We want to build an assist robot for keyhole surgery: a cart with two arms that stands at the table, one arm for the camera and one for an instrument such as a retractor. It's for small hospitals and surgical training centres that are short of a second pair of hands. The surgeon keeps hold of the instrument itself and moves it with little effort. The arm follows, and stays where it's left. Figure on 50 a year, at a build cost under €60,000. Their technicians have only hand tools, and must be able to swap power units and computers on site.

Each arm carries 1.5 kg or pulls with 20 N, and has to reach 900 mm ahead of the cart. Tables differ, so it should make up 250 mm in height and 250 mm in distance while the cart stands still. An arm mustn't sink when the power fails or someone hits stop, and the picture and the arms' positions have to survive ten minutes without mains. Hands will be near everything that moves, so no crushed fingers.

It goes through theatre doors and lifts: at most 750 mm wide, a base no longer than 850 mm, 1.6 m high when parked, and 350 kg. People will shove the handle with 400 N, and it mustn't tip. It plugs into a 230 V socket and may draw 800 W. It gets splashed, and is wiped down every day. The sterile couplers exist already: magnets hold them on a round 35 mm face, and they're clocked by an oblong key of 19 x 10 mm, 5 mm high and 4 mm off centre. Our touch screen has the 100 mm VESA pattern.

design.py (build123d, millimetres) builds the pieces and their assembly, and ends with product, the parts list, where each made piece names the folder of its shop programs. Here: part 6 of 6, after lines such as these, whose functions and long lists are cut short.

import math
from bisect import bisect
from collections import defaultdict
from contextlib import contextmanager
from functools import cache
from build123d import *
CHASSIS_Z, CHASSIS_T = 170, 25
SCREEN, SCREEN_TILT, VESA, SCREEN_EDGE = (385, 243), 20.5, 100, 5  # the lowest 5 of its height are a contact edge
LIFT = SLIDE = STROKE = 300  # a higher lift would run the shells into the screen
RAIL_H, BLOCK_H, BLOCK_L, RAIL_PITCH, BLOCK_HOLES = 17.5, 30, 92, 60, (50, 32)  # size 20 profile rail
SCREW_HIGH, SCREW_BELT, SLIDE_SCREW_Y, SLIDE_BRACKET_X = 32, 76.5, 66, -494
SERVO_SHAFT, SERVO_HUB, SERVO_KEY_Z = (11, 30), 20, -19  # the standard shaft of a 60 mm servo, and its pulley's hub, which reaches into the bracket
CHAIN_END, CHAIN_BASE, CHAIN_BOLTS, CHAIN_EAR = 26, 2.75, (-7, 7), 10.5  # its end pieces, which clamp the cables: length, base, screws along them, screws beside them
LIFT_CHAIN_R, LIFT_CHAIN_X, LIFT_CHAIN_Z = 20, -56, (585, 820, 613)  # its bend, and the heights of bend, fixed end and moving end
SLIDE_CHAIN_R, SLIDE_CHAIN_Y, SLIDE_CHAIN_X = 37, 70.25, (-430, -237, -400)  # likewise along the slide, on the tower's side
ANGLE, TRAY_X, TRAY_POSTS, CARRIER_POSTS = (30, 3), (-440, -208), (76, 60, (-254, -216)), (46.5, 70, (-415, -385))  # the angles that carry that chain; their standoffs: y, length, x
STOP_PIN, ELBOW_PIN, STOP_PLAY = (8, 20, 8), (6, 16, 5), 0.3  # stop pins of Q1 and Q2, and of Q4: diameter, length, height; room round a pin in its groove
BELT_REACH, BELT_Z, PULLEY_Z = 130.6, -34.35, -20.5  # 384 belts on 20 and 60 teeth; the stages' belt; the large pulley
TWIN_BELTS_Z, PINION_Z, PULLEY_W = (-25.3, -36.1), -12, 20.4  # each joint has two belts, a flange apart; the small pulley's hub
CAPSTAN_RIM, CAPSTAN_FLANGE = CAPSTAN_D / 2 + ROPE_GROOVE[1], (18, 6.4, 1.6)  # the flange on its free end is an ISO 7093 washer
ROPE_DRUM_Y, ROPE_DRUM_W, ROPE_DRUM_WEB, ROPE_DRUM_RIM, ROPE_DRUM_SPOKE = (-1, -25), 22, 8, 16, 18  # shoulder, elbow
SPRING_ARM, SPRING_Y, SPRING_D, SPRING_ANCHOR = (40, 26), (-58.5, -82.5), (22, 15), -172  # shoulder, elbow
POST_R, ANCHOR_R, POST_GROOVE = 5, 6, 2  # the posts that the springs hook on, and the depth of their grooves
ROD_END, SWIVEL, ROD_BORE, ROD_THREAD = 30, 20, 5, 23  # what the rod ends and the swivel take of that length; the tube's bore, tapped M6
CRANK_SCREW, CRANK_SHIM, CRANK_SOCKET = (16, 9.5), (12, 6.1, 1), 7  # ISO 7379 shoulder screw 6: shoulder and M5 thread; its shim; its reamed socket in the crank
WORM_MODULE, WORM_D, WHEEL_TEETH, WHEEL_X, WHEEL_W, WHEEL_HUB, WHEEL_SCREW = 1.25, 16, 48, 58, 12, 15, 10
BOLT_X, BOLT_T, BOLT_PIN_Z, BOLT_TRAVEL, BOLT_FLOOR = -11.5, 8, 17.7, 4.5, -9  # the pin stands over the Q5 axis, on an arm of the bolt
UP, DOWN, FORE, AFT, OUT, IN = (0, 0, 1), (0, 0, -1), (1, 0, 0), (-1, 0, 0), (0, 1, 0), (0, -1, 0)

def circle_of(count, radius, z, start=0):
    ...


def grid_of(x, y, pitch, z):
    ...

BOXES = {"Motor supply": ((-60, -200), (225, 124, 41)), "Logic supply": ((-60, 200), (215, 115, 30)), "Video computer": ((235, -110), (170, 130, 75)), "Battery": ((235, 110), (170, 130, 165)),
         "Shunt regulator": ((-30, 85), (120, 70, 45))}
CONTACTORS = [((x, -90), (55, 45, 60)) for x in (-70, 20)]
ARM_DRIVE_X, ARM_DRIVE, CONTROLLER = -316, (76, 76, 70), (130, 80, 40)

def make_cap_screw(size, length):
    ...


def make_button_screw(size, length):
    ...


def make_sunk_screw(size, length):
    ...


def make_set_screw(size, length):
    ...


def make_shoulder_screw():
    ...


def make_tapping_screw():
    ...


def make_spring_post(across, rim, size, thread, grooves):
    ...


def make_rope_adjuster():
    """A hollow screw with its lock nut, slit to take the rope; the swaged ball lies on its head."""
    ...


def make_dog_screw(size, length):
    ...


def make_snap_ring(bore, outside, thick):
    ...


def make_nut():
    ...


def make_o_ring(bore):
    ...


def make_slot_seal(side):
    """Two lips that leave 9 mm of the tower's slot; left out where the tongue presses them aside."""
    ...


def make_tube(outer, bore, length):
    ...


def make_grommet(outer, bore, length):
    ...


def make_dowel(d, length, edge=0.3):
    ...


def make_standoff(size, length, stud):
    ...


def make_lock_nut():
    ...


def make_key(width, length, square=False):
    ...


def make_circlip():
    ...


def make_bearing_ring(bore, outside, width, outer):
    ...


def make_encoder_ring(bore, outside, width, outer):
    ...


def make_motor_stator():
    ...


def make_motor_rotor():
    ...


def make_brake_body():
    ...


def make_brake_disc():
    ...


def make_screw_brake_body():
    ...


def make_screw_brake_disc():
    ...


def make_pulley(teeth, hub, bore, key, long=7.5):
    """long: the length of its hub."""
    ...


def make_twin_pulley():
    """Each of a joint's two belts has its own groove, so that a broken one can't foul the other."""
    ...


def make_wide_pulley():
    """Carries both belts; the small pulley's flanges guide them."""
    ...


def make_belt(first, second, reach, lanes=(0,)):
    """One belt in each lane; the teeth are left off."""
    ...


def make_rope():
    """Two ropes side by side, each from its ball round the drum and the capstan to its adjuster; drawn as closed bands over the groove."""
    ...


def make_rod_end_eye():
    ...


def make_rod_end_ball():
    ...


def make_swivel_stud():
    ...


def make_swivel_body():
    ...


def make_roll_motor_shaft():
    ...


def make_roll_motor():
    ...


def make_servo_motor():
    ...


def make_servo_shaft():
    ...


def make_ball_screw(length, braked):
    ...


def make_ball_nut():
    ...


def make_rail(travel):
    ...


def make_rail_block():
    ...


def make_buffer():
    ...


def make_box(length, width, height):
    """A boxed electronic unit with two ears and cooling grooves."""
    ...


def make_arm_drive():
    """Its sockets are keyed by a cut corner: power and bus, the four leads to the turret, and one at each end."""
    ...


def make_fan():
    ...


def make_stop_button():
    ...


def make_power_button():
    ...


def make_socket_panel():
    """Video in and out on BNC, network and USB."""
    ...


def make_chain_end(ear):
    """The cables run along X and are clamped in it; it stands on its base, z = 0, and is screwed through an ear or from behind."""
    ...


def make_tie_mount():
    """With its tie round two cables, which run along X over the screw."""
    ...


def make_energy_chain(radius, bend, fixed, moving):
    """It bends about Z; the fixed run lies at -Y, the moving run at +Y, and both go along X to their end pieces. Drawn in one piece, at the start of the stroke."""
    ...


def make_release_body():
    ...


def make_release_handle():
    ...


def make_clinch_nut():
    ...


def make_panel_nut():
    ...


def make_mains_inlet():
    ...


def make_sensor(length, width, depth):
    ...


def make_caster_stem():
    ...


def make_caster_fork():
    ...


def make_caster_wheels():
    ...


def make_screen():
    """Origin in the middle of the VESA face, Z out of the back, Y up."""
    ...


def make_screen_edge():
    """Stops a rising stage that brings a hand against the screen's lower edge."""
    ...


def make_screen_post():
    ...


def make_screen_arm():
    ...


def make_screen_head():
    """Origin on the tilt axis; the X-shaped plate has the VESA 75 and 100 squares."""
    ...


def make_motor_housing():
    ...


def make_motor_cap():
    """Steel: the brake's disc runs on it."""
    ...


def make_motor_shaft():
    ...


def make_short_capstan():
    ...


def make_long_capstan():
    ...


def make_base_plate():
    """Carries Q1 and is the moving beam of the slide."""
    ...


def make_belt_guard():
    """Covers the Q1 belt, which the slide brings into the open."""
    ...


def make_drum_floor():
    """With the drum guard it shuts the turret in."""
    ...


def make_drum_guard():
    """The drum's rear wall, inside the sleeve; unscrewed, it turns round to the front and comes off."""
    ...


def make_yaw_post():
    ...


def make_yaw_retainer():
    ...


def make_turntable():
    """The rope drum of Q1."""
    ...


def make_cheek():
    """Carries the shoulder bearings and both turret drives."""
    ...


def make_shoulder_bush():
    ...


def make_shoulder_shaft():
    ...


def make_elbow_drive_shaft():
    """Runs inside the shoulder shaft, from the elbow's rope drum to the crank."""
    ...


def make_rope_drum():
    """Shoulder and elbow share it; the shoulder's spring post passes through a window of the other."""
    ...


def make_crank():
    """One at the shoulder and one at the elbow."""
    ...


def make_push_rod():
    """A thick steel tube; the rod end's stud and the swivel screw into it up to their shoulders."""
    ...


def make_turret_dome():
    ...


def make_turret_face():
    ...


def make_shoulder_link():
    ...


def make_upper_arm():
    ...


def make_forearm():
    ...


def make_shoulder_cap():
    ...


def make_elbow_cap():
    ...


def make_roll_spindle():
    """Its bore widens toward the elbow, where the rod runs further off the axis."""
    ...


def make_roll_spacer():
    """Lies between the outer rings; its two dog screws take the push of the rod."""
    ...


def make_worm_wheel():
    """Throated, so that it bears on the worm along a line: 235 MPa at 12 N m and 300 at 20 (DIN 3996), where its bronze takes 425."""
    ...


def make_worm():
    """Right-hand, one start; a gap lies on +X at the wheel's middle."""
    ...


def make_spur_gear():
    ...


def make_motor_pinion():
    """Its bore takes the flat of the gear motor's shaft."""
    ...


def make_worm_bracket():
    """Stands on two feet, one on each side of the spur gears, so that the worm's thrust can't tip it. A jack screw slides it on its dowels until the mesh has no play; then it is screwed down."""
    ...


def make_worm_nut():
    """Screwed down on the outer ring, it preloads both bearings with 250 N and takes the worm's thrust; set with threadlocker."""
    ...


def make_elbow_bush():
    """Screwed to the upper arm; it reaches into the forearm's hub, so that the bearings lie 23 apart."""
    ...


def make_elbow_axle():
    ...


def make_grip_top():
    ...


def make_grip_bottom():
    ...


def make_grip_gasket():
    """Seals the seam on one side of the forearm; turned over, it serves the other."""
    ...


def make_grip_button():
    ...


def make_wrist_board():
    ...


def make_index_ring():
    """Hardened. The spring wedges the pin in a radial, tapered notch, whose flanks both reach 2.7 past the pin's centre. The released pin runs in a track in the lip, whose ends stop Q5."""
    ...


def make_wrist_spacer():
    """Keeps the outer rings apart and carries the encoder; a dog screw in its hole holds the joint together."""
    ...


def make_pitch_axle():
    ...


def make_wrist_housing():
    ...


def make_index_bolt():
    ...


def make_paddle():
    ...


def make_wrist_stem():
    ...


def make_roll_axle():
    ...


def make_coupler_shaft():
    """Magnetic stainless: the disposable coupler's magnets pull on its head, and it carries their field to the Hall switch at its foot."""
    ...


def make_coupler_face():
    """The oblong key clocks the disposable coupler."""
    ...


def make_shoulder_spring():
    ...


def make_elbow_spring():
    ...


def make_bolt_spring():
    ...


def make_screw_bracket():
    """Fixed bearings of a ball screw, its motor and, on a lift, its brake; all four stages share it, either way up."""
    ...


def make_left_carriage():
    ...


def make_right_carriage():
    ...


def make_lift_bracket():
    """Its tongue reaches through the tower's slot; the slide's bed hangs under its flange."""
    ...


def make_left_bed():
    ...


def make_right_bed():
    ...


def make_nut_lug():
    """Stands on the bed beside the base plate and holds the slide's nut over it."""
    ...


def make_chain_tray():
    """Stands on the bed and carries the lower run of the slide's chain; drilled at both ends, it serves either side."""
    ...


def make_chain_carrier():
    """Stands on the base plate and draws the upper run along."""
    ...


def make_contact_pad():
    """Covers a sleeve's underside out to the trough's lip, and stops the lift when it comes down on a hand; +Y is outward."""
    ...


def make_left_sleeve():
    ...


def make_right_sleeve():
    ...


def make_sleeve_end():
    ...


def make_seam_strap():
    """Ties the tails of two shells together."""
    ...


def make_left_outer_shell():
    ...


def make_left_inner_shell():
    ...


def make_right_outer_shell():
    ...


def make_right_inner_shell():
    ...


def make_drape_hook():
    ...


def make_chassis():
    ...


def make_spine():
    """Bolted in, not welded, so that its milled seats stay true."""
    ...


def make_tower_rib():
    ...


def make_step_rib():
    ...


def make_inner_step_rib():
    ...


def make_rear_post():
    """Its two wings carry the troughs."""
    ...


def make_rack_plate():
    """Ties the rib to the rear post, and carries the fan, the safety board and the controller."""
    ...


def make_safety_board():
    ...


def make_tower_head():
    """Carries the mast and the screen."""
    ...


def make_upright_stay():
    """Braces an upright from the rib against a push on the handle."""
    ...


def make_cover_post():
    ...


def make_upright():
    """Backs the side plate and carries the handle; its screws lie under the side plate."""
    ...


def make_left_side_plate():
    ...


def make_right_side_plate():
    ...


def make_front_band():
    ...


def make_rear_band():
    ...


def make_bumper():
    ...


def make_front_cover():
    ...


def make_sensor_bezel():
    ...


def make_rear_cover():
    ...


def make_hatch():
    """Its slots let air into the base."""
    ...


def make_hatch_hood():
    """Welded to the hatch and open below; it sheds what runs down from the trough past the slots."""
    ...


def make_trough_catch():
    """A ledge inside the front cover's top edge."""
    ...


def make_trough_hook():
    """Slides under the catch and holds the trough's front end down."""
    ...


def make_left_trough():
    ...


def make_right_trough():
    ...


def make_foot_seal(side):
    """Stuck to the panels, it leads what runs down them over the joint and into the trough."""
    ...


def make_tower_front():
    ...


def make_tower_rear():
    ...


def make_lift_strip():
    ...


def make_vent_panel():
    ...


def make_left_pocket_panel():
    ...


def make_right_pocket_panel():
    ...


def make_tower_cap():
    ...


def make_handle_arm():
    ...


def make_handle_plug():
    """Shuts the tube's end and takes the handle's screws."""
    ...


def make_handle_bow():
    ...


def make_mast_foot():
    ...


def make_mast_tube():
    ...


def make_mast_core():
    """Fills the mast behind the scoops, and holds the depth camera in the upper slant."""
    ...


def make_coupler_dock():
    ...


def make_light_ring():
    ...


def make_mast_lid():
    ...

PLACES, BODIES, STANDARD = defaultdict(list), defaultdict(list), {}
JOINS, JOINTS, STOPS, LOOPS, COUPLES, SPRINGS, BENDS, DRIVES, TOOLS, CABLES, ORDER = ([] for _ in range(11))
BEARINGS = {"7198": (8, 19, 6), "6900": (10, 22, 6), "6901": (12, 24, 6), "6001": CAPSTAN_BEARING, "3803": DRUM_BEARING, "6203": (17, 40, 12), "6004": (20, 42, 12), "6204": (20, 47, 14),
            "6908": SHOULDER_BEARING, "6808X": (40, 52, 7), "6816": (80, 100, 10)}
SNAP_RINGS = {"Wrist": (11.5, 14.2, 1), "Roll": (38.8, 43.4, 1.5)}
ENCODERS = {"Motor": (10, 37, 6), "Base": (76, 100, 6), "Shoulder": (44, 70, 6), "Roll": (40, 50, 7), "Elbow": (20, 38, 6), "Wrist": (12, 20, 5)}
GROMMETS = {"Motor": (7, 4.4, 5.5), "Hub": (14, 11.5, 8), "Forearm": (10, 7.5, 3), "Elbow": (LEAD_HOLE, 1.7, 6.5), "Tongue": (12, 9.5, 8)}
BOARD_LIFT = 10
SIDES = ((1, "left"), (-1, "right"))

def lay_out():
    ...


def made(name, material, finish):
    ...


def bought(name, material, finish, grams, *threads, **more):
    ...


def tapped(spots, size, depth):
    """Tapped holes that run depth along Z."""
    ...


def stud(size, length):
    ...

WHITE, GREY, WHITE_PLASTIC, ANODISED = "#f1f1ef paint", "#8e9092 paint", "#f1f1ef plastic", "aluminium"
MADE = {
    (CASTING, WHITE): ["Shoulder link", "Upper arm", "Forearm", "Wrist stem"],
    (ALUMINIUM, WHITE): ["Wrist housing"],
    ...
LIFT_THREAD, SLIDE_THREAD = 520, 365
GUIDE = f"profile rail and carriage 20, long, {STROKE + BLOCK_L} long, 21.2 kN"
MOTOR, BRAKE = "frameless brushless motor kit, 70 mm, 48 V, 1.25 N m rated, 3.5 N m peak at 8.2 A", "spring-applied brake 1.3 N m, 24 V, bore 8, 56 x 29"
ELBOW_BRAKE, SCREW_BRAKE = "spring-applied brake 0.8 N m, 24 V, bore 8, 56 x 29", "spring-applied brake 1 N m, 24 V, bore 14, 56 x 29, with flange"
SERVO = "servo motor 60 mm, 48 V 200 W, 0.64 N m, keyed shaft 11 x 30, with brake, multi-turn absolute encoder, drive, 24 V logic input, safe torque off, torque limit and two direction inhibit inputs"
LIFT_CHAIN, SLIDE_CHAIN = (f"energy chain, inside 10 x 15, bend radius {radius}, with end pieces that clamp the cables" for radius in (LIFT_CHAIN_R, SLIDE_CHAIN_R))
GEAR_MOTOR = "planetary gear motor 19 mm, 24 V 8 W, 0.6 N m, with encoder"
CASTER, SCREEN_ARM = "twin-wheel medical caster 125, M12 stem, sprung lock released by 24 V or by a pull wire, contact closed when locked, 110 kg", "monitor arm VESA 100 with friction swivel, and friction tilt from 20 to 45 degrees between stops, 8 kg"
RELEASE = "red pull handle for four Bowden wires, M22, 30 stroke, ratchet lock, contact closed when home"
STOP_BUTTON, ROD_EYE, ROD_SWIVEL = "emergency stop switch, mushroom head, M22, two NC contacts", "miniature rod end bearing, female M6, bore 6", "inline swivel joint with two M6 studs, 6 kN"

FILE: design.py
def bought_pieces():
    pieces = {
        "Motor stator": bought(MOTOR, "steel", "steel", 273), "Motor rotor": bought(MOTOR, "steel", "steel", 112),
        "Brake body": bought(BRAKE, "steel", "blackened steel", 305), "Brake disc": bought(BRAKE, "steel", "steel", 25),
        "Elbow brake body": bought(ELBOW_BRAKE, "steel", "blackened steel", 305), "Elbow brake disc": bought(ELBOW_BRAKE, "steel", "steel", 25),
        "Servo motor": bought(SERVO, "aluminium", "black paint", 1350, *tapped(circle_of(4, 35, 0, 45), 4, 12)), "Servo shaft": bought(SERVO, "steel", "steel", 37),
        "Screw brake body": bought(SCREW_BRAKE, "steel", "blackened steel", 300), "Screw brake disc": bought(SCREW_BRAKE, "steel", "steel", 45),
        "Servo pulley": bought("timing pulley HTD 3M, 24 teeth, 9 mm belt, long hub, bore 11 with keyway", "aluminium", "aluminium", 23, (False, 4, 0.7, (10.5, 0, SERVO_HUB - 3.75), (5.5, 0, SERVO_HUB - 3.75))),
        "Roll motor": bought(GEAR_MOTOR, "steel", "steel", 75, *tapped([(0, -7, 0), (0, 7, 0)], 2, 5)), "Roll motor shaft": bought(GEAR_MOTOR, "steel", "steel", 3),
        "Pulley 20": bought("timing pulley HTD 3M, 20 teeth, two flanged grooves for 9 mm belts, bore 8 with keyway", "aluminium", "aluminium", 16, (False, 4, 0.7, (8, 0, 3.75), (4, 0, 3.75))),
        "Pulley 24": bought("timing pulley HTD 3M, 24 teeth, 9 mm belt, bore 10 with keyway", "aluminium", "aluminium", 14, (False, 4, 0.7, (9, 0, 3.75), (5, 0, 3.75))),
        "Pulley 60": bought("timing pulley HTD 3M, 60 teeth, 20 wide without flanges, bore 10 with keyway", "aluminium", "aluminium", 128, (False, 4, 0.7, (27, 0, PULLEY_W / 2), (5, 0, PULLEY_W / 2))),
        "Joint belt": bought("matched pair of timing belts round-tooth 3 mm, high-torque profile, 9 wide, endless, 384 long, 180 N working pull each", "rubber", "black rubber", 18, flexible=True),
        "Stage belt": bought("timing belt round-tooth 3 mm, 9 wide, endless, 225 long", "rubber", "black rubber", 5, flexible=True),
        "Rope": bought("pair of tungsten wire ropes 1.2 mm, 19 x 19, 1.8 kN each, swaged ball ends", "steel", "steel", 22, flexible=True),
        "Capstan flange": bought("large washer ISO 7093 M6, 18 x 1.6", "stainless steel", "stainless steel", 2.8),
        "Rope adjuster": bought("slotted hollow cable adjuster M4 x 12 with lock nut", "stainless steel", "stainless steel", 2, stud(4, 8)),
        **{f"Key {w}x{length}": bought(f"parallel key DIN6885 {form} {w} x {w} x {length}, steel C45", "steel", "steel", round(w * w * length / 135, 1)) for form, w, length in (("A", 2, 8), ("A", 3, 12), ("A", 4, 16), ("A", 5, 12), ("AB", 5, 10))},
        "Dog screw": bought("set screw with dog point ISO 4028 M5 x 8", "steel", "blackened steel", 0.8, stud(5, 5.4)),
        "Wrist dog screw": bought("set screw with dog point ISO 4028 M4 x 6", "steel", "blackened steel", 0.4, stud(4, 4)),
        # A throated wheel is a gear maker's stock part, which comes with its bore finished and its hub tapped
        "Worm wheel": bought("throated worm wheel, module 1.25, 48 teeth, for a single right-hand worm of 16, CuSn12, bore 38 H7, hub tapped M5", "phosphor bronze", "bronze", 280, (False, 5, 0.8, (0, 24.5, -WHEEL_SCREW), (0, 19, -WHEEL_SCREW))),
        "Wrist snap ring": bought("shaft snap ring 12 x 1, groove 11.5 x 1.1", "spring steel", "blackened steel", 0.4, flexible=True),
        "Roll snap ring": bought("shaft snap ring 40 x 1.5, groove 38.8 x 1.6", "spring steel", "blackened steel", 3.4, flexible=True),
        "Hall switch": bought("potted Hall switch 8 x 4, 3.3 V, three leads", "plastic", "black plastic", 0.4), "Dowel 2x6": {"bought": "ISO2338 2x6"},
        "Shoulder cap ring": {"bought": "ORING 114x1"}, "Elbow cap ring": {"bought": "ORING 61x1"}, "Earth nut": {"bought": "ISO4032 M4"},
        **{f"{hand} slot seal": bought("self-adhesive silicone slot seal, two lips, 1.5 thick", "silicone", "grey rubber", 30) for hand in ("Left", "Right")},
        "Circlip": bought("shaft circlip DIN 471 15 x 1, groove 14.3 x 1.1", "spring steel", "blackened steel", 0.8, flexible=True),
        "Spring post": bought("grooved post for tension springs 10 x 54.5, M8", "steel", "blackened steel", 41, stud(8, 8)),
        "Spring anchor": bought("grooved post for tension springs 12 x 87.5, two grooves, M12", "steel", "blackened steel", 99, stud(12, 18)),
        "Rod end eye": bought(ROD_EYE, "steel", "zinc steel", 20, (False, 6, 1, (30, 0, 0), (18, 0, 0))), "Rod end ball": bought(ROD_EYE, "steel", "steel", 5),
        "Swivel stud": bought(ROD_SWIVEL, "steel", "steel", 6, stud(6, 10)), "Swivel body": bought(ROD_SWIVEL, "steel", "steel", 15, (True, 6, 1, (0, 0, SWIVEL), (0, 0, SWIVEL + 20))),
        "Rod stud": bought("threaded stud DIN 976 M6 x 30, 10.9", "steel", "blackened steel", 5.3, (True, 6, 1, (0, 0, 0), (0, 0, 30))),
        "Crank screw": bought("shoulder screw ISO 7379 6 x 16, M5, 12.9", "steel", "blackened steel", 7, (True, 5, 0.8, (0, 0, -CRANK_SCREW[0]), (0, 0, -sum(CRANK_SCREW)))),
        "Crank shim": bought("shim ring DIN 988 6 x 12 x 1", "steel", "steel", 0.7),
        "Lock nut": {"bought": "ISO4035 M12x1"}, "Dowel 3x8": {"bought": "ISO2338 3x8"}, "Dowel 4x12": {"bought": "ISO2338 4x12"}, "Dowel 6x16": {"bought": "ISO2338 6x16"}, "Dowel 8x20": {"bought": "ISO2338 8x20"}, "Dowel 3x12": bought("hardened dowel pin ISO 8734 3 x 12", "steel", "steel", 0.7),
        "Grip screw": {"bought": "TAPPING 2.9x9.5"}, "Turret screw": {"bought": "TAPPING 2.9x9.5", "finish": "blackened steel"},
        "Rail": bought(GUIDE, "steel", "steel", 860), "Rail block": bought(GUIDE, "steel", "steel", 390, *tapped(grid_of(0, 0, BLOCK_HOLES, BLOCK_H), 5, -7)),
        **{f"{name} grommet": bought(f"rubber cable bush {d} x {bore} x {length}", "rubber", "black rubber", round((d * d - bore * bore) * length / 1100, 2)) for name, (d, bore, length) in GROMMETS.items()},
        "Lift chain": bought(LIFT_CHAIN, "plastic", "black plastic", 40), "Slide chain": bought(SLIDE_CHAIN, "plastic", "black plastic", 42), "Lift chain anchor": bought(LIFT_CHAIN, "plastic", "black plastic", 6),
        **{f"{name} chain end": bought(chain, "plastic", "black plastic", 6, *tapped([(x, 0, 0) for x in CHAIN_BOLTS], 3, 5.8)) for name, chain in (("Lift", LIFT_CHAIN), ("Slide", SLIDE_CHAIN))},
        "Tie mount": bought("screw-on cable tie mount 12 x 10 for M3, with a 2.5 tie", "plastic", "black plastic", 0.4),
        "Cable clamp": bought("strain relief clamp for three cables to 4 mm", "plastic", "black plastic", 6),
        **{f"{name} standoff": bought(f"hexagon standoff M4 x {length}, male-female", "stainless steel", "stainless steel", round(length / 3.2), stud(4, 6), *tapped([(0, 0, length)], 4, -10)) for name, (_, length, _) in (("Tray", TRAY_POSTS), ("Carrier", CARRIER_POSTS))},
        "Contact pad": bought("self-adhesive safety contact pad 508 x 180 x 7.5, sealed, opens at 20 N, 5 overtravel", "foam", "black rubber", 260),
        "Screen edge": bought("self-adhesive safety contact edge 13 x 5, 369 long, sealed, opens at 10 N, 3 overtravel", "rubber", "#cfd0d1 rubber", 22),
        **{f"{hand} foot seal": bought("self-adhesive silicone skirt seal 10 x 5, cut to length", "silicone", "#f1f1ef rubber", 15) for hand in ("Left", "Right")},
        "Buffer": bought("end stop buffer 16 x 25, M5 stud", "plastic", "black plastic", 8, stud(5, 6)),
        "Shell standoff": bought("hexagon standoff M4 x 27, male-female", "stainless steel", "stainless steel", 8, stud(4, 8), *tapped([(0, 0, 27)], 4, -10)),
        "Panel standoff": bought("hexagon standoff M4 x 60, male-female", "stainless steel", "stainless steel", 19, stud(4, 6), *tapped([(0, 0, 60)], 4, -10)),
        "Board standoff": bought("hexagon standoff M3 x 10, male-female", "brass", "brass", 2, stud(3, 5), *tapped([(0, 0, BOARD_LIFT)], 3, -8)),
        "Grip button": bought("sealed thumb switch 19 mm, amber cap, presses and rocks both ways, resistor coded", "plastic", "#e09c10 plastic", 3),
        "Caster stem": bought(CASTER, "steel", "steel", 250, (True, 12, 1.75, (0, 0, CHASSIS_Z - CHASSIS_T), (0, 0, CHASSIS_Z - 3))),
        "Caster fork": bought(CASTER, "plastic", "#9a9c9e plastic", 900), "Caster wheels": bought(CASTER, "plastic", "#3a3a3c plastic", 650),
        "Screen post": bought(SCREEN_ARM, "steel", WHITE, 160, stud(10, 22)), "Screen arm": bought(SCREEN_ARM, "aluminium", WHITE, 520), "Screen head": bought(SCREEN_ARM, "steel", "#d9d9d9 paint", 380),
        "Screen": bought("medical touch screen 15.6 inch, 24 V 25 W, VESA 100", "plastic", "#cfd0d1 plastic", 2600, *tapped(grid_of(0, 0, (VESA, VESA), 0), 4, -8)),
        "Motor supply": bought("medical power supply 230 V to 48 V 600 W, 12.5 A, current limit, remote on with soft start, power-good contact", "aluminium", "aluminium", 950),
        "Logic supply": bought("medical power supply 230 V to 24 V 320 W, 13 A", "aluminium", "aluminium", 660),
        "Video computer": bought("fanless box computer with GPU and SDI capture, 24 V 60 W", "aluminium", "black paint", 1900),
        "Battery": bought("DC UPS 24 V 15 A with 12 Ah lead battery, fused, on/standby input, shut-down signal and deep-discharge cut-off", "plastic", "black plastic", 8200),
        "Shunt regulator": bought("shunt regulator for a 48 V bus, cuts in at 52 V, with 2200 uF and a resistor of 10 ohms, 50 W lasting, 270 W for 10 s", "aluminium", "aluminium", 420),
        "Power button": bought("sealed push button with light ring, M22, on/standby, 24 V", "stainless steel", "stainless steel", 35, (True, 22, 1.5, (0, 0, 0), (0, 0, -14))),
        "Socket panel": bought("isolated medical feed-through panel: SDI in and out on BNC, RJ45, USB A", "plastic", "dark grey plastic", 110),
        "Controller": bought("real-time EtherCAT controller, 24 V 12 W", "aluminium", "dark grey paint", 450),
        "Arm drive": bought("four-axis servo drive, 48 V, 10 A peak an axis, 24 V logic input, brake outputs and safe torque off, keyed sockets", "aluminium", "dark grey paint", 420),
        "Fan": bought("fan 80 x 25, 24 V 2 W", "plastic", "black plastic", 80),
        "Stop button": bought(STOP_BUTTON, "plastic", "#c0281e plastic", 50, (True, 22, 1.5, (0, 0, 0), (0, 0, -14))), "Panel nut": bought("panel nut M22 x 1.5", "plastic", "black plastic", 4, (False, 22, 1.5, (0, 0, 0), (0, 0, 6))),
        "Release body": bought(RELEASE, "aluminium", "aluminium", 70, (True, 22, 1.5, (0, 0, 0), (0, 0, -14))), "Release handle": bought(RELEASE, "plastic", "#c0281e plastic", 25),
        "Clinch nut": bought("self-clinching nut M4, for a 5.4 hole", "steel", "zinc steel", 0.9, (False, 4, 0.7, (0, 0, -1.4), (0, 0, 3))),
        "Contactor": bought("DC contactor 60 V 30 A with mirror contact, suppressed coil 24 V 3 W", "plastic", "black plastic", 190),
        "Mains inlet": bought("IEC appliance inlet with switch and fuse, C14, 10 A, snap-in", "plastic", "black plastic", 30),
        "Front sensor": bought("obstacle depth camera 80 x 20, USB 5 V 2 W", "plastic", "#161616 plastic", 40), "Depth camera": bought("depth camera 70 x 20, USB 5 V 2 W", "plastic", "#161616 plastic", 45),
        "Light ring": bought("LED status ring 120 mm, 24 V 3 W, opal", "plastic", "white plastic", 35),
    }
    for name, thread, end in (("Lift", LIFT_THREAD, "keyed seats for brake and pulley"), ("Slide", SLIDE_THREAD, "threaded to its shoulder, keyed seat for the pulley")):
        screw = f"ball screw and nut 16 x 5, {thread} long over its bearing, {end}, 13.5 kN"
        pieces[f"{name} ball screw"] = bought(screw, "steel", "steel", round(1.6 * thread + 35), (True, 12, 1, (0, 0, -19), (0, 0, -28)))
        pieces[f"{name} ball nut"] = bought(screw, "steel", "steel", 220)
    for ring in ("inner", "outer"):
        for number, (bore, outside, width) in BEARINGS.items():
            special = {"6908": ("deep groove ball bearing 6908, 40 x 62 x 12, shielded, 13.7 kN, static 9.9 kN", 55), "6808X": ("thin section bearing 40 x 52 x 7, four-point contact, 3.4 kN", 16),
                       "3803": ("double-row angular contact ball bearing 3803, 17 x 26 x 7, shielded, 2.5 kN, static 2.1 kN", 6),
                       "6816": ("thin section bearing 80 x 100 x 10, radial, 15 kN", 75), "7198": ("angular contact ball bearing 8 x 19 x 6, 25 degrees, 2.2 kN", 3.5)}.get(number)
            pieces[f"Bearing {number} {ring} ring"] = bought(special[0], "steel", "steel", special[1]) if special else {"bought": f"BEARING {number}"}
        for name, (bore, outside, width) in ENCODERS.items():
            supply = "3.3 V, SPI with chip select, flat lead" if name in ("Elbow", "Wrist") else "5 V"
            pieces[f"{name} encoder {ring} ring"] = bought(f"absolute ring encoder {outside} x {bore} x {width}, {supply}", "plastic", "green plastic", round((outside**2 - bore**2) * width / 1200))
    return pieces


def show():
    def both(**moves):
        return {f"{hand} {name.replace('_', ' ')}": value * (side if name in ("base_yaw", "arm_roll") else 1) for side, hand in SIDES for name, value in moves.items()}

    return [{"move": both(lift=250, slide=200), "seconds": 1.5}, {"light": True, "seconds": 0.2},
            {"move": both(base_yaw=25, shoulder=-20, forearm=40, arm_roll=20), "seconds": 1.3},
            {"move": both(release=BOLT_TRAVEL), "seconds": 0.2}, {"move": both(wrist_pitch=30, wrist_roll=60, coupler=90), "seconds": 0.7}, {"move": both(release=0), "seconds": 0.2},
            {"move": both(base_yaw=5, shoulder=5, forearm=10, arm_roll=0, wrist_roll=20), "seconds": 1.2}, {"move": both(lift=100, slide=50), "seconds": 1}]


if __name__ == "__main__":
    lay_out()
    assembly = Compound(children=[
        *[place * make_chassis() for place in PLACES["Chassis"]],  # Chassis
        *[place * make_tower_rib() for place in PLACES["Tower rib"]],  # Tower rib
        *[place * make_spine() for place in PLACES["Spine"]],  # Spine
        *[place * make_step_rib() for place in PLACES["Step rib"]],  # Step rib
        *[place * make_inner_step_rib() for place in PLACES["Inner step rib"]],  # Inner step rib
        *[place * make_upright_stay() for place in PLACES["Upright stay"]],  # Upright stay
        *[place * make_rear_post() for place in PLACES["Rear post"]],  # Rear post
        *[place * make_rack_plate() for place in PLACES["Rack plate"]],  # Rack plate
        *[place * make_caster_stem() for place in PLACES["Caster stem"]],  # Caster stem
        *[place * make_caster_fork() for place in PLACES["Caster fork"]],  # Caster fork
        *[place * make_caster_wheels() for place in PLACES["Caster wheels"]],  # Caster wheels
        *[place * make_cover_post() for place in PLACES["Cover post"]],  # Cover post

        *[place * make_rail(STROKE) for place in PLACES["Rail"]],  # Rail
        *[place * make_rail_block() for place in PLACES["Rail block"]],  # Rail block
        *[place * make_buffer() for place in PLACES["Buffer"]],  # Buffer
        *[place * make_screw_bracket() for place in PLACES["Screw bracket"]],  # Screw bracket
        *[place * make_bearing_ring(*BEARINGS["6001"], True) for place in PLACES["Bearing 6001 outer ring"]],  # Bearing 6001 outer ring
        *[place * make_bearing_ring(*BEARINGS["6001"], False) for place in PLACES["Bearing 6001 inner ring"]],  # Bearing 6001 inner ring
        *[place * make_ball_screw(LIFT_THREAD, True) for place in PLACES["Lift ball screw"]],  # Lift ball screw
        *[place * make_ball_nut() for place in PLACES["Lift ball nut"]],  # Lift ball nut
        *[place * make_lock_nut() for place in PLACES["Lock nut"]],  # Lock nut
        *[place * make_servo_motor() for place in PLACES["Servo motor"]],  # Servo motor
        *[place * make_servo_shaft() for place in PLACES["Servo shaft"]],  # Servo shaft
        *[place * make_key(4, 16) for place in PLACES["Key 4x16"]],  # Key 4x16
        *[place * make_pulley(24, 21, SERVO_SHAFT[0], 4, SERVO_HUB) for place in PLACES["Servo pulley"]],  # Servo pulley
        *[place * make_screw_brake_body() for place in PLACES["Screw brake body"]],  # Screw brake body
        *[place * make_screw_brake_disc() for place in PLACES["Screw brake disc"]],  # Screw brake disc
        *[place * make_key(5, 12) for place in PLACES["Key 5x12"]],  # Key 5x12
        *[place * make_pulley(24, 18, 10, 3) for place in PLACES["Pulley 24"]],  # Pulley 24
        *[place * make_belt(24, 24, SCREW_BELT) for place in PLACES["Stage belt"]],  # Stage belt
        *[place * make_left_carriage() for place in PLACES["Left carriage"]],  # Left carriage
        *[place * make_right_carriage() for place in PLACES["Right carriage"]],  # Right carriage
        *[place * make_energy_chain(LIFT_CHAIN_R, *LIFT_CHAIN_Z) for place in PLACES["Lift chain"]],  # Lift chain
        *[place * make_chain_end(True) for place in PLACES["Lift chain anchor"]],  # Lift chain anchor
        *[place * make_chain_end(False) for place in PLACES["Lift chain end"]],  # Lift chain end
        *[place * make_chain_end(True) for place in PLACES["Cable clamp"]],  # Cable clamp
        *[place * make_box(*BOXES["Motor supply"][1]) for place in PLACES["Motor supply"]],  # Motor supply
        *[place * make_box(*BOXES["Logic supply"][1]) for place in PLACES["Logic supply"]],  # Logic supply
        *[place * make_box(*BOXES["Video computer"][1]) for place in PLACES["Video computer"]],  # Video computer
        *[place * make_box(*BOXES["Battery"][1]) for place in PLACES["Battery"]],  # Battery
        *[place * make_box(*BOXES["Shunt regulator"][1]) for place in PLACES["Shunt regulator"]],  # Shunt regulator
        *[place * make_box(*CONTACTORS[0][1]) for place in PLACES["Contactor"]],  # Contactor
        *[place * make_fan() for place in PLACES["Fan"]],  # Fan
        *[place * make_box(*CONTROLLER) for place in PLACES["Controller"]],  # Controller
        *[place * make_standoff(3, BOARD_LIFT, 5) for place in PLACES["Board standoff"]],  # Board standoff
        *[place * make_safety_board() for place in PLACES["Safety board"]],  # Safety board
        *[place * make_tower_head() for place in PLACES["Tower head"]],  # Tower head
        *[place * make_tower_front() for place in PLACES["Tower front"]],  # Tower front
        *[place * make_tower_rear() for place in PLACES["Tower rear"]],  # Tower rear
        *[place * make_stop_button() for place in PLACES["Stop button"]],  # Stop button
        *[place * make_power_button() for place in PLACES["Power button"]],  # Power button
        *[place * make_panel_nut() for place in PLACES["Panel nut"]],  # Panel nut
        *[place * make_standoff(4, 60, 6) for place in PLACES["Panel standoff"]],  # Panel standoff
        *[place * make_lift_strip() for place in PLACES["Lift strip"]],  # Lift strip
        *[place * make_left_pocket_panel() for place in PLACES["Left pocket panel"]],  # Left pocket panel
        *[place * make_slot_seal(1) for place in PLACES["Left slot seal"]],  # Left slot seal
        *[place * make_vent_panel() for place in PLACES["Vent panel"]],  # Vent panel
        *[place * make_right_pocket_panel() for place in PLACES["Right pocket panel"]],  # Right pocket panel
        *[place * make_slot_seal(-1) for place in PLACES["Right slot seal"]],  # Right slot seal
        *[place * make_foot_seal(1) for place in PLACES["Left foot seal"]],  # Left foot seal
        *[place * make_foot_seal(-1) for place in PLACES["Right foot seal"]],  # Right foot seal
        *[place * make_tower_cap() for place in PLACES["Tower cap"]],  # Tower cap
        *[place * make_lift_bracket() for place in PLACES["Lift bracket"]],  # Lift bracket
        *[place * make_grommet(*GROMMETS["Tongue"]) for place in PLACES["Tongue grommet"]],  # Tongue grommet
        *[place * make_base_plate() for place in PLACES["Base plate"]],  # Base plate
        *[place * make_motor_housing() for place in PLACES["Motor housing"]],  # Motor housing
        *[place * make_bearing_ring(*BEARINGS["6900"], True) for place in PLACES["Bearing 6900 outer ring"]],  # Bearing 6900 outer ring
        *[place * make_bearing_ring(*BEARINGS["6900"], False) for place in PLACES["Bearing 6900 inner ring"]],  # Bearing 6900 inner ring
        *[place * make_grommet(*GROMMETS["Motor"]) for place in PLACES["Motor grommet"]],  # Motor grommet
        *[place * make_motor_stator() for place in PLACES["Motor stator"]],  # Motor stator
        *[place * make_motor_shaft() for place in PLACES["Motor shaft"]],  # Motor shaft
        *[place * make_motor_rotor() for place in PLACES["Motor rotor"]],  # Motor rotor
        *[place * make_motor_cap() for place in PLACES["Motor cap"]],  # Motor cap
        *[place * make_encoder_ring(*ENCODERS["Motor"], True) for place in PLACES["Motor encoder outer ring"]],  # Motor encoder outer ring
        *[place * make_encoder_ring(*ENCODERS["Motor"], False) for place in PLACES["Motor encoder inner ring"]],  # Motor encoder inner ring
        *[place * make_key(2, 8) for place in PLACES["Key 2x8"]],  # Key 2x8
        *[place * make_brake_body() for place in PLACES["Brake body"]],  # Brake body
        *[place * make_brake_disc() for place in PLACES["Brake disc"]],  # Brake disc
        *[place * make_brake_body() for place in PLACES["Elbow brake body"]],  # Elbow brake body
        *[place * make_brake_disc() for place in PLACES["Elbow brake disc"]],  # Elbow brake disc
        *[place * make_twin_pulley() for place in PLACES["Pulley 20"]],  # Pulley 20
        *[place * make_bearing_ring(*BEARINGS["6901"], True) for place in PLACES["Bearing 6901 outer ring"]],  # Bearing 6901 outer ring
        *[place * make_bearing_ring(*BEARINGS["6901"], False) for place in PLACES["Bearing 6901 inner ring"]],  # Bearing 6901 inner ring
        *[place * make_short_capstan() for place in PLACES["Short capstan"]],  # Short capstan
        *[place * make_tube(*CAPSTAN_FLANGE) for place in PLACES["Capstan flange"]],  # Capstan flange
        *[place * make_key(3, 12) for place in PLACES["Key 3x12"]],  # Key 3x12
        *[place * make_wide_pulley() for place in PLACES["Pulley 60"]],  # Pulley 60
        *[place * make_belt(60, 20, BELT_REACH, TWIN_BELTS_Z) for place in PLACES["Joint belt"]],  # Joint belt
        *[place * make_drum_floor() for place in PLACES["Drum floor"]],  # Drum floor
        *[place * make_cheek() for place in PLACES["Cheek"]],  # Cheek
        *[place * make_dowel(*STOP_PIN[:2], 0.8) for place in PLACES["Dowel 8x20"]],  # Dowel 8x20
        *[place * make_dowel(*ELBOW_PIN[:2], 0.6) for place in PLACES["Dowel 6x16"]],  # Dowel 6x16
        *[place * make_tie_mount() for place in PLACES["Tie mount"]],  # Tie mount
        *[place * make_long_capstan() for place in PLACES["Long capstan"]],  # Long capstan
        *[place * make_shoulder_bush() for place in PLACES["Shoulder bush"]],  # Shoulder bush
        *[place * make_bearing_ring(*BEARINGS["6908"], True) for place in PLACES["Bearing 6908 outer ring"]],  # Bearing 6908 outer ring
        *[place * make_bearing_ring(*BEARINGS["6908"], False) for place in PLACES["Bearing 6908 inner ring"]],  # Bearing 6908 inner ring
        *[place * make_encoder_ring(*ENCODERS["Shoulder"], True) for place in PLACES["Shoulder encoder outer ring"]],  # Shoulder encoder outer ring
        *[place * make_encoder_ring(*ENCODERS["Shoulder"], False) for place in PLACES["Shoulder encoder inner ring"]],  # Shoulder encoder inner ring
        *[place * make_shoulder_shaft() for place in PLACES["Shoulder shaft"]],  # Shoulder shaft
        *[place * make_bearing_ring(*BEARINGS["3803"], True) for place in PLACES["Bearing 3803 outer ring"]],  # Bearing 3803 outer ring
        *[place * make_bearing_ring(*BEARINGS["3803"], False) for place in PLACES["Bearing 3803 inner ring"]],  # Bearing 3803 inner ring
        *[place * make_bearing_ring(*BEARINGS["6203"], True) for place in PLACES["Bearing 6203 outer ring"]],  # Bearing 6203 outer ring
        *[place * make_bearing_ring(*BEARINGS["6203"], False) for place in PLACES["Bearing 6203 inner ring"]],  # Bearing 6203 inner ring
        *[place * make_rope_drum() for place in PLACES["Rope drum"]],  # Rope drum
        *[place * make_rope_adjuster() for place in PLACES["Rope adjuster"]],  # Rope adjuster
        *[place * make_dowel(4, 12) for place in PLACES["Dowel 4x12"]],  # Dowel 4x12
        *[place * make_spring_post(14, POST_R, 8, 8, (ROPE_DRUM_Y[0] - ROPE_DRUM_WEB - SPRING_Y[0],)) for place in PLACES["Spring post"]],  # Spring post
        *[place * make_elbow_drive_shaft() for place in PLACES["Elbow drive shaft"]],  # Elbow drive shaft
        *[place * make_rope() for place in PLACES["Rope"]],  # Rope
        *[place * make_spring_post(19, ANCHOR_R, 12, 18, (-SPRING_Y[0], -SPRING_Y[1])) for place in PLACES["Spring anchor"]],  # Spring anchor
        *[place * make_shoulder_spring() for place in PLACES["Shoulder spring"]],  # Shoulder spring
        *[place * make_elbow_spring() for place in PLACES["Elbow spring"]],  # Elbow spring
        *[place * make_turntable() for place in PLACES["Turntable"]],  # Turntable
        *[place * make_bearing_ring(*BEARINGS["6816"], True) for place in PLACES["Bearing 6816 outer ring"]],  # Bearing 6816 outer ring
        *[place * make_bearing_ring(*BEARINGS["6816"], False) for place in PLACES["Bearing 6816 inner ring"]],  # Bearing 6816 inner ring
        *[place * make_yaw_post() for place in PLACES["Yaw post"]],  # Yaw post
        *[place * make_yaw_retainer() for place in PLACES["Yaw retainer"]],  # Yaw retainer
        *[place * make_encoder_ring(*ENCODERS["Base"], True) for place in PLACES["Base encoder outer ring"]],  # Base encoder outer ring
        *[place * make_encoder_ring(*ENCODERS["Base"], False) for place in PLACES["Base encoder inner ring"]],  # Base encoder inner ring
        *[place * make_turret_face() for place in PLACES["Turret face"]],  # Turret face
        *[place * make_belt_guard() for place in PLACES["Belt guard"]],  # Belt guard
        *[place * make_drum_guard() for place in PLACES["Drum guard"]],  # Drum guard
        *[place * make_shoulder_link() for place in PLACES["Shoulder link"]],  # Shoulder link
        *[place * make_grommet(*GROMMETS["Hub"]) for place in PLACES["Hub grommet"]],  # Hub grommet
        *[place * make_worm_bracket() for place in PLACES["Worm bracket"]],  # Worm bracket
        *[place * make_bearing_ring(*BEARINGS["7198"], True) for place in PLACES["Bearing 7198 outer ring"]],  # Bearing 7198 outer ring
        *[place * make_bearing_ring(*BEARINGS["7198"], False) for place in PLACES["Bearing 7198 inner ring"]],  # Bearing 7198 inner ring
        *[place * make_worm() for place in PLACES["Worm"]],  # Worm
        *[place * make_spur_gear() for place in PLACES["Spur gear"]],  # Spur gear
        *[place * make_worm_nut() for place in PLACES["Worm nut"]],  # Worm nut
        *[place * make_roll_motor() for place in PLACES["Roll motor"]],  # Roll motor
        *[place * make_roll_motor_shaft() for place in PLACES["Roll motor shaft"]],  # Roll motor shaft
        *[place * make_motor_pinion() for place in PLACES["Motor pinion"]],  # Motor pinion
        *[place * make_encoder_ring(*ENCODERS["Roll"], True) for place in PLACES["Roll encoder outer ring"]],  # Roll encoder outer ring
        *[place * make_encoder_ring(*ENCODERS["Roll"], False) for place in PLACES["Roll encoder inner ring"]],  # Roll encoder inner ring
        *[place * make_roll_spacer() for place in PLACES["Roll spacer"]],  # Roll spacer
        *[place * make_bearing_ring(*BEARINGS["6808X"], True) for place in PLACES["Bearing 6808X outer ring"]],  # Bearing 6808X outer ring
        *[place * make_bearing_ring(*BEARINGS["6808X"], False) for place in PLACES["Bearing 6808X inner ring"]],  # Bearing 6808X inner ring
        *[place * make_snap_ring(*SNAP_RINGS["Roll"]) for place in PLACES["Roll snap ring"]],  # Roll snap ring
        *[place * make_roll_spindle() for place in PLACES["Roll spindle"]],  # Roll spindle
        *[place * make_worm_wheel() for place in PLACES["Worm wheel"]],  # Worm wheel
        *[place * make_dog_screw(5, 8) for place in PLACES["Dog screw"]],  # Dog screw
        *[place * make_key(5, 10, True) for place in PLACES["Key 5x10"]],  # Key 5x10
        *[place * make_crank() for place in PLACES["Crank"]],  # Crank
        *[place * make_circlip() for place in PLACES["Circlip"]],  # Circlip
        *[place * make_upper_arm() for place in PLACES["Upper arm"]],  # Upper arm
        *[place * make_elbow_bush() for place in PLACES["Elbow bush"]],  # Elbow bush
        *[place * make_bearing_ring(*BEARINGS["6204"], True) for place in PLACES["Bearing 6204 outer ring"]],  # Bearing 6204 outer ring
        *[place * make_bearing_ring(*BEARINGS["6204"], False) for place in PLACES["Bearing 6204 inner ring"]],  # Bearing 6204 inner ring
        *[place * make_bearing_ring(*BEARINGS["6004"], True) for place in PLACES["Bearing 6004 outer ring"]],  # Bearing 6004 outer ring
        *[place * make_bearing_ring(*BEARINGS["6004"], False) for place in PLACES["Bearing 6004 inner ring"]],  # Bearing 6004 inner ring
        *[place * make_encoder_ring(*ENCODERS["Elbow"], True) for place in PLACES["Elbow encoder outer ring"]],  # Elbow encoder outer ring
        *[place * make_encoder_ring(*ENCODERS["Elbow"], False) for place in PLACES["Elbow encoder inner ring"]],  # Elbow encoder inner ring
        *[place * make_forearm() for place in PLACES["Forearm"]],  # Forearm
        *[place * make_elbow_axle() for place in PLACES["Elbow axle"]],  # Elbow axle
        *[place * make_grommet(*GROMMETS["Elbow"]) for place in PLACES["Elbow grommet"]],  # Elbow grommet
        *[place * make_elbow_cap() for place in PLACES["Elbow cap"]],  # Elbow cap
        *[place * make_o_ring(61) for place in PLACES["Elbow cap ring"]],  # Elbow cap ring
        *[place * make_grommet(*GROMMETS["Forearm"]) for place in PLACES["Forearm grommet"]],  # Forearm grommet
        *[place * make_grip_top() for place in PLACES["Grip top"]],  # Grip top
        *[place * make_grip_button() for place in PLACES["Grip button"]],  # Grip button
        *[place * make_wrist_board() for place in PLACES["Wrist board"]],  # Wrist board
        *[place * make_grip_bottom() for place in PLACES["Grip bottom"]],  # Grip bottom
        *[place * make_grip_gasket() for place in PLACES["Grip gasket"]],  # Grip gasket
        *[place * make_tapping_screw() for place in PLACES["Grip screw"]],  # Grip screw
        *[place * make_encoder_ring(*ENCODERS["Wrist"], True) for place in PLACES["Wrist encoder outer ring"]],  # Wrist encoder outer ring
        *[place * make_encoder_ring(*ENCODERS["Wrist"], False) for place in PLACES["Wrist encoder inner ring"]],  # Wrist encoder inner ring
        *[place * make_dowel(3, 8) for place in PLACES["Dowel 3x8"]],  # Dowel 3x8
        *[place * make_index_ring() for place in PLACES["Index ring"]],  # Index ring
        *[place * make_wrist_housing() for place in PLACES["Wrist housing"]],  # Wrist housing
        *[place * make_pitch_axle() for place in PLACES["Pitch axle"]],  # Pitch axle
        *[place * make_wrist_spacer() for place in PLACES["Wrist spacer"]],  # Wrist spacer
        *[place * make_snap_ring(*SNAP_RINGS["Wrist"]) for place in PLACES["Wrist snap ring"]],  # Wrist snap ring
        *[place * make_dog_screw(4, 6) for place in PLACES["Wrist dog screw"]],  # Wrist dog screw
        *[place * make_dowel(8, 4) for place in PLACES["Hall switch"]],  # Hall switch
        *[place * make_dowel(2, 6) for place in PLACES["Dowel 2x6"]],  # Dowel 2x6
        *[place * make_bolt_spring() for place in PLACES["Bolt spring"]],  # Bolt spring
        *[place * make_index_bolt() for place in PLACES["Index bolt"]],  # Index bolt
        *[place * make_dowel(3, 12) for place in PLACES["Dowel 3x12"]],  # Dowel 3x12
        *[place * make_paddle() for place in PLACES["Paddle"]],  # Paddle
        *[place * make_wrist_stem() for place in PLACES["Wrist stem"]],  # Wrist stem
        *[place * make_roll_axle() for place in PLACES["Roll axle"]],  # Roll axle
        *[place * make_coupler_shaft() for place in PLACES["Coupler shaft"]],  # Coupler shaft
        *[place * make_coupler_face() for place in PLACES["Coupler face"]],  # Coupler face
        *[place * make_push_rod() for place in PLACES["Push rod"]],  # Push rod
        *[place * make_dowel(6, 30) for place in PLACES["Rod stud"]],  # Rod stud
        *[place * make_rod_end_eye() for place in PLACES["Rod end eye"]],  # Rod end eye
        *[place * make_rod_end_ball() for place in PLACES["Rod end ball"]],  # Rod end ball
        *[place * make_swivel_body() for place in PLACES["Swivel body"]],  # Swivel body
        *[place * make_swivel_stud() for place in PLACES["Swivel stud"]],  # Swivel stud
        *[place * make_tube(*CRANK_SHIM) for place in PLACES["Crank shim"]],  # Crank shim
        *[place * make_shoulder_screw() for place in PLACES["Crank screw"]],  # Crank screw
        *[place * make_shoulder_cap() for place in PLACES["Shoulder cap"]],  # Shoulder cap
        *[place * make_o_ring(114) for place in PLACES["Shoulder cap ring"]],  # Shoulder cap ring
        *[place * make_turret_dome() for place in PLACES["Turret dome"]],  # Turret dome
        *[place * make_tapping_screw() for place in PLACES["Turret screw"]],  # Turret screw
        *[place * make_arm_drive() for place in PLACES["Arm drive"]],  # Arm drive
        *[place * make_ball_screw(SLIDE_THREAD, False) for place in PLACES["Slide ball screw"]],  # Slide ball screw
        *[place * make_ball_nut() for place in PLACES["Slide ball nut"]],  # Slide ball nut
        *[place * make_nut_lug() for place in PLACES["Nut lug"]],  # Nut lug
        *[place * make_left_bed() for place in PLACES["Left bed"]],  # Left bed
        *[place * make_energy_chain(SLIDE_CHAIN_R, *SLIDE_CHAIN_X) for place in PLACES["Slide chain"]],  # Slide chain
        *[place * make_chain_end(False) for place in PLACES["Slide chain end"]],  # Slide chain end
        *[place * make_chain_tray() for place in PLACES["Chain tray"]],  # Chain tray
        *[place * make_chain_carrier() for place in PLACES["Chain carrier"]],  # Chain carrier
        *[place * make_standoff(4, TRAY_POSTS[1], 6) for place in PLACES["Tray standoff"]],  # Tray standoff
        *[place * make_standoff(4, CARRIER_POSTS[1], 6) for place in PLACES["Carrier standoff"]],  # Carrier standoff
        *[place * make_left_sleeve() for place in PLACES["Left sleeve"]],  # Left sleeve
        *[place * make_sleeve_end() for place in PLACES["Sleeve end"]],  # Sleeve end
        *[place * make_contact_pad() for place in PLACES["Contact pad"]],  # Contact pad
        *[place * make_standoff(4, 27, 8) for place in PLACES["Shell standoff"]],  # Shell standoff
        *[place * make_left_outer_shell() for place in PLACES["Left outer shell"]],  # Left outer shell
        *[place * make_seam_strap() for place in PLACES["Seam strap"]],  # Seam strap
        *[place * make_drape_hook() for place in PLACES["Drape hook"]],  # Drape hook
        *[place * make_left_inner_shell() for place in PLACES["Left inner shell"]],  # Left inner shell
        *[place * make_right_bed() for place in PLACES["Right bed"]],  # Right bed
        *[place * make_right_sleeve() for place in PLACES["Right sleeve"]],  # Right sleeve
        *[place * make_right_outer_shell() for place in PLACES["Right outer shell"]],  # Right outer shell
        *[place * make_right_inner_shell() for place in PLACES["Right inner shell"]],  # Right inner shell
        *[place * make_front_cover() for place in PLACES["Front cover"]],  # Front cover
        *[place * make_sensor_bezel() for place in PLACES["Sensor bezel"]],  # Sensor bezel
        *[place * make_sensor(79.9, 20, 16) for place in PLACES["Front sensor"]],  # Front sensor
        *[place * make_rear_cover() for place in PLACES["Rear cover"]],  # Rear cover
        *[place * make_clinch_nut() for place in PLACES["Clinch nut"]],  # Clinch nut
        *[place * make_hatch() for place in PLACES["Hatch"]],  # Hatch
        *[place * make_hatch_hood() for place in PLACES["Hatch hood"]],  # Hatch hood
        *[place * make_release_body() for place in PLACES["Release body"]],  # Release body
        *[place * make_release_handle() for place in PLACES["Release handle"]],  # Release handle
        *[place * make_trough_catch() for place in PLACES["Trough catch"]],  # Trough catch
        *[place * make_trough_hook() for place in PLACES["Trough hook"]],  # Trough hook
        *[place * make_mains_inlet() for place in PLACES["Mains inlet"]],  # Mains inlet
        *[place * make_socket_panel() for place in PLACES["Socket panel"]],  # Socket panel
        *[place * make_nut() for place in PLACES["Earth nut"]],  # Earth nut
        *[place * make_left_trough() for place in PLACES["Left trough"]],  # Left trough
        *[place * make_right_trough() for place in PLACES["Right trough"]],  # Right trough
        *[place * make_front_band() for place in PLACES["Front band"]],  # Front band
        *[place * make_rear_band() for place in PLACES["Rear band"]],  # Rear band
        *[place * make_upright() for place in PLACES["Upright"]],  # Upright
        *[place * make_handle_bow() for place in PLACES["Handle bow"]],  # Handle bow
        *[place * make_handle_arm() for place in PLACES["Handle arm"]],  # Handle arm
        *[place * make_handle_plug() for place in PLACES["Handle plug"]],  # Handle plug
        *[place * make_left_side_plate() for place in PLACES["Left side plate"]],  # Left side plate
        *[place * make_right_side_plate() for place in PLACES["Right side plate"]],  # Right side plate
        *[place * make_bumper() for place in PLACES["Bumper"]],  # Bumper
        *[place * make_mast_foot() for place in PLACES["Mast foot"]],  # Mast foot
        *[place * make_mast_tube() for place in PLACES["Mast tube"]],  # Mast tube
        *[place * make_mast_core() for place in PLACES["Mast core"]],  # Mast core
        *[place * make_sensor(70, 20, 20) for place in PLACES["Depth camera"]],  # Depth camera
        *[place * make_coupler_dock() for place in PLACES["Coupler dock"]],  # Coupler dock
        *[place * make_light_ring() for place in PLACES["Light ring"]],  # Light ring
        *[place * make_mast_lid() for place in PLACES["Mast lid"]],  # Mast lid
        *[place * make_screen_post() for place in PLACES["Screen post"]],  # Screen post
        *[place * make_screen_arm() for place in PLACES["Screen arm"]],  # Screen arm
        *[place * make_screen_head() for place in PLACES["Screen head"]],  # Screen head
        *[place * make_screen() for place in PLACES["Screen"]],  # Screen
        *[place * make_screen_edge() for place in PLACES["Screen edge"]],  # Screen edge
        *[place * make_button_screw(3, 6) for place in PLACES["Button screw M3x6"]],  # Button screw M3x6
        *[place * make_button_screw(3, 8) for place in PLACES["Button screw M3x8"]],  # Button screw M3x8
        *[place * make_button_screw(3, 10) for place in PLACES["Button screw M3x10"]],  # Button screw M3x10
        *[place * make_button_screw(4, 8) for place in PLACES["Button screw M4x8"]],  # Button screw M4x8
        *[place * make_button_screw(4, 10) for place in PLACES["Button screw M4x10"]],  # Button screw M4x10
        *[place * make_button_screw(4, 12) for place in PLACES["Button screw M4x12"]],  # Button screw M4x12
        *[place * make_button_screw(4, 16) for place in PLACES["Button screw M4x16"]],  # Button screw M4x16
        *[place * make_button_screw(4, 20) for place in PLACES["Button screw M4x20"]],  # Button screw M4x20
        *[place * make_button_screw(4, 30) for place in PLACES["Button screw M4x30"]],  # Button screw M4x30
        *[place * make_button_screw(5, 8) for place in PLACES["Button screw M5x8"]],  # Button screw M5x8
        *[place * make_button_screw(5, 12) for place in PLACES["Button screw M5x12"]],  # Button screw M5x12
        *[place * make_button_screw(6, 10) for place in PLACES["Button screw M6x10"]],  # Button screw M6x10
        *[place * make_cap_screw(2, 8) for place in PLACES["Cap screw M2x8"]],  # Cap screw M2x8
        *[place * make_cap_screw(3, 12) for place in PLACES["Cap screw M3x12"]],  # Cap screw M3x12
        *[place * make_cap_screw(3, 16) for place in PLACES["Cap screw M3x16"]],  # Cap screw M3x16
        *[place * make_cap_screw(3, 35) for place in PLACES["Cap screw M3x35"]],  # Cap screw M3x35
        *[place * make_cap_screw(4, 8) for place in PLACES["Cap screw M4x8"]],  # Cap screw M4x8
        *[place * make_cap_screw(4, 10) for place in PLACES["Cap screw M4x10"]],  # Cap screw M4x10
        *[place * make_cap_screw(4, 12) for place in PLACES["Cap screw M4x12"]],  # Cap screw M4x12
        *[place * make_cap_screw(4, 16) for place in PLACES["Cap screw M4x16"]],  # Cap screw M4x16
        *[place * make_cap_screw(4, 30) for place in PLACES["Cap screw M4x30"]],  # Cap screw M4x30
        *[place * make_cap_screw(5, 12) for place in PLACES["Cap screw M5x12"]],  # Cap screw M5x12
        *[place * make_cap_screw(5, 16) for place in PLACES["Cap screw M5x16"]],  # Cap screw M5x16
        *[place * make_cap_screw(5, 20) for place in PLACES["Cap screw M5x20"]],  # Cap screw M5x20
        *[place * make_cap_screw(5, 25) for place in PLACES["Cap screw M5x25"]],  # Cap screw M5x25
        *[place * make_cap_screw(6, 25) for place in PLACES["Cap screw M6x25"]],  # Cap screw M6x25
        *[place * make_cap_screw(6, 40) for place in PLACES["Cap screw M6x40"]],  # Cap screw M6x40
        *[place * make_cap_screw(6, 45) for place in PLACES["Cap screw M6x45"]],  # Cap screw M6x45
        *[place * make_cap_screw(6, 50) for place in PLACES["Cap screw M6x50"]],  # Cap screw M6x50
        *[place * make_cap_screw(6, 55) for place in PLACES["Cap screw M6x55"]],  # Cap screw M6x55
        *[place * make_cap_screw(8, 25) for place in PLACES["Cap screw M8x25"]],  # Cap screw M8x25
        *[place * make_cap_screw(8, 40) for place in PLACES["Cap screw M8x40"]],  # Cap screw M8x40
        *[place * make_cap_screw(8, 60) for place in PLACES["Cap screw M8x60"]],  # Cap screw M8x60
        *[place * make_cap_screw(10, 45) for place in PLACES["Cap screw M10x45"]],  # Cap screw M10x45
        *[place * make_set_screw(3, 6) for place in PLACES["Set screw M3x6"]],  # Set screw M3x6
        *[place * make_set_screw(4, 4) for place in PLACES["Set screw M4x4"]],  # Set screw M4x4
        *[place * make_set_screw(4, 8) for place in PLACES["Set screw M4x8"]],  # Set screw M4x8
        *[place * make_sunk_screw(3, 6) for place in PLACES["Sunk screw M3x6"]],  # Sunk screw M3x6
        *[place * make_sunk_screw(3, 10) for place in PLACES["Sunk screw M3x10"]],  # Sunk screw M3x10
        *[place * make_sunk_screw(3, 12) for place in PLACES["Sunk screw M3x12"]],  # Sunk screw M3x12
        *[place * make_sunk_screw(4, 10) for place in PLACES["Sunk screw M4x10"]],  # Sunk screw M4x10
        *[place * make_sunk_screw(4, 12) for place in PLACES["Sunk screw M4x12"]],  # Sunk screw M4x12
        *[place * make_sunk_screw(5, 20) for place in PLACES["Sunk screw M5x20"]],  # Sunk screw M5x20
    ])
    product = {
        "name": "Laparoscopic surgical assist robot",
        "yearly": 50,
        "pieces": {**{name: made(name, *kind) for kind, names in MADE.items() for name in names}, **bought_pieces(), **STANDARD},
        "bodies": dict(BODIES), "joins": JOINS, "joints": JOINTS, "stops": STOPS, "loops": LOOPS, "couples": COUPLES, "springs": SPRINGS, "bends": BENDS,
        "drives": DRIVES, "tools": TOOLS,

        # Mains 230 V 4 A: inlet with switch and fuse to both supplies; its earth to a screw in the chassis, and from a second screw to the rear cover.
        # 48 V 12.5 A from the motor supply, through two contactors in series (2.5 mm2), to the safety board, where each branch has its own fuse, small enough for the supply to blow it:
        #   3 A and 0.5 mm2 in a 5 mm cable to each lift servo (drive built in; 1.5 A from the bus at 50 mm/s);
        #   5 A and 0.75 mm2 in a 4 mm cable to each arm drive (4.5 A from the bus at most), which feeds the slide servo, the Q1 and Q2 motors (limited to 4.7 A), the Q4 motor (2 A)
        #   and the Q3 gear motor; each motor's lead has its brake and encoders. A second 4 mm cable of 6 x 0.25 mm2 takes safe torque off, brake rail, logic and the contact pad's loop,
        #   and a 3 mm field bus cable runs from the controller to each of the four. All three are chain cables, and lie in an energy chain at each lift and slide;
        #   5 A and 0.75 mm2 to the shunt regulator, on the drives' side of the contactors: both stages coming down give it 31 W for 6 s, and it takes 270 W from braking arms.
        #   The supply is switched on beside the second contactor's coil and ramps up after both have closed, so they close without current.
        #   The controller caps what all motors together draw from it at 380 W, and slows the stages first.
        # Two stop channels, each through a contact of the stop button and a transistor that the controller's watchdog holds on, and each with a force-guided relay.
        #   Either one alone opens its contactor, its safe torque off input on every drive, and the brake rail; the controller reads each relay and its contactor's
        #   mirror contact back before every start. A third relay, fed through the motor supply's power-good contact, opens the brake rail when the 48 V fail, as on loss of mains.
        #   The brake rail only feeds the drives' brake outputs: a drive lifts its brake once it holds the load. A lift servo's output also lifts the brake on its screw.
        # 24 V 13 A from the logic supply, through the UPS: video computer 4 A with the screen, light ring and both cameras; by the safety board, each behind a
        #   self-resetting fuse, the controller 0.5 A, fan 0.1 A, stop circuit 0.45 A, four caster locks of 0.3 A, twelve spring brakes of 0.4 A, and 1.2 A of
        #   unswitched logic for the drives, whose absolute encoders so stay alive through a stop.
        # The on/standby button over the stop button starts the UPS; pressed again, it has the computers shut down, and then the UPS cuts its output and the battery.
        #   The sockets in the rear cover take the endoscope's video in and out, the network and USB to the video computer.
        # The caster coils lie between a fourth force-guided relay, fed through the stop button, and a transistor, each on its own controller output: neither frees them alone,
        #   and the stop button locks them. That relay's break contact lies in stop channel 2; the casters' lock contacts and the red handle's lie in series in channel 1.
        #   The controller reads both back. So the arms are braked unless the cart is locked, and it is rolled, also on its battery, only while a key on the screen is held.
        # The red handle at the rear frees all four casters by wire, without power or software.
        # The contact pad under each sleeve holds its lift servo's "down" input on, and the edge under the screen both "up" inputs: a touch or a broken lead stops that way, and leaves the other free.
        # 24 V 0.2 A and CAN from each arm drive to its wrist board, which reads the thumb switch that runs Q3 both ways, the Hall switch that senses the coupler,
        #   and the elbow and three wrist encoders (3.3 V, a chip select each).
        # The leads of brakes and encoders end where they join the harness
        "cables": CABLES,
        # Screws in the arms and stages are set with thread locker. "glue" on a round metal seat is retaining compound.
        "order": ORDER,
        "show": show(),
        # A shaft's two dowel holes are drilled and reamed through those of its rope drum, which is screwed on for it; the two stay a pair. So do the shoulder shaft and its link, with one dowel.
        "tolerances": {"together": [["Rope drum", "Shoulder shaft"], ["Rope drum", "Elbow drive shaft"], ["Shoulder link", "Shoulder shaft"]]},
        "spec": {"grams": 309000, "volts": 230, "watts": 800, "mates": [["Screen head-1", "VESA 100"]],
                 "loads": [{"on": "Coupler face-1", "newtons": 20, "way": DOWN}, {"on": "Handle bow-1", "newtons": 400, "way": AFT}]},
    }
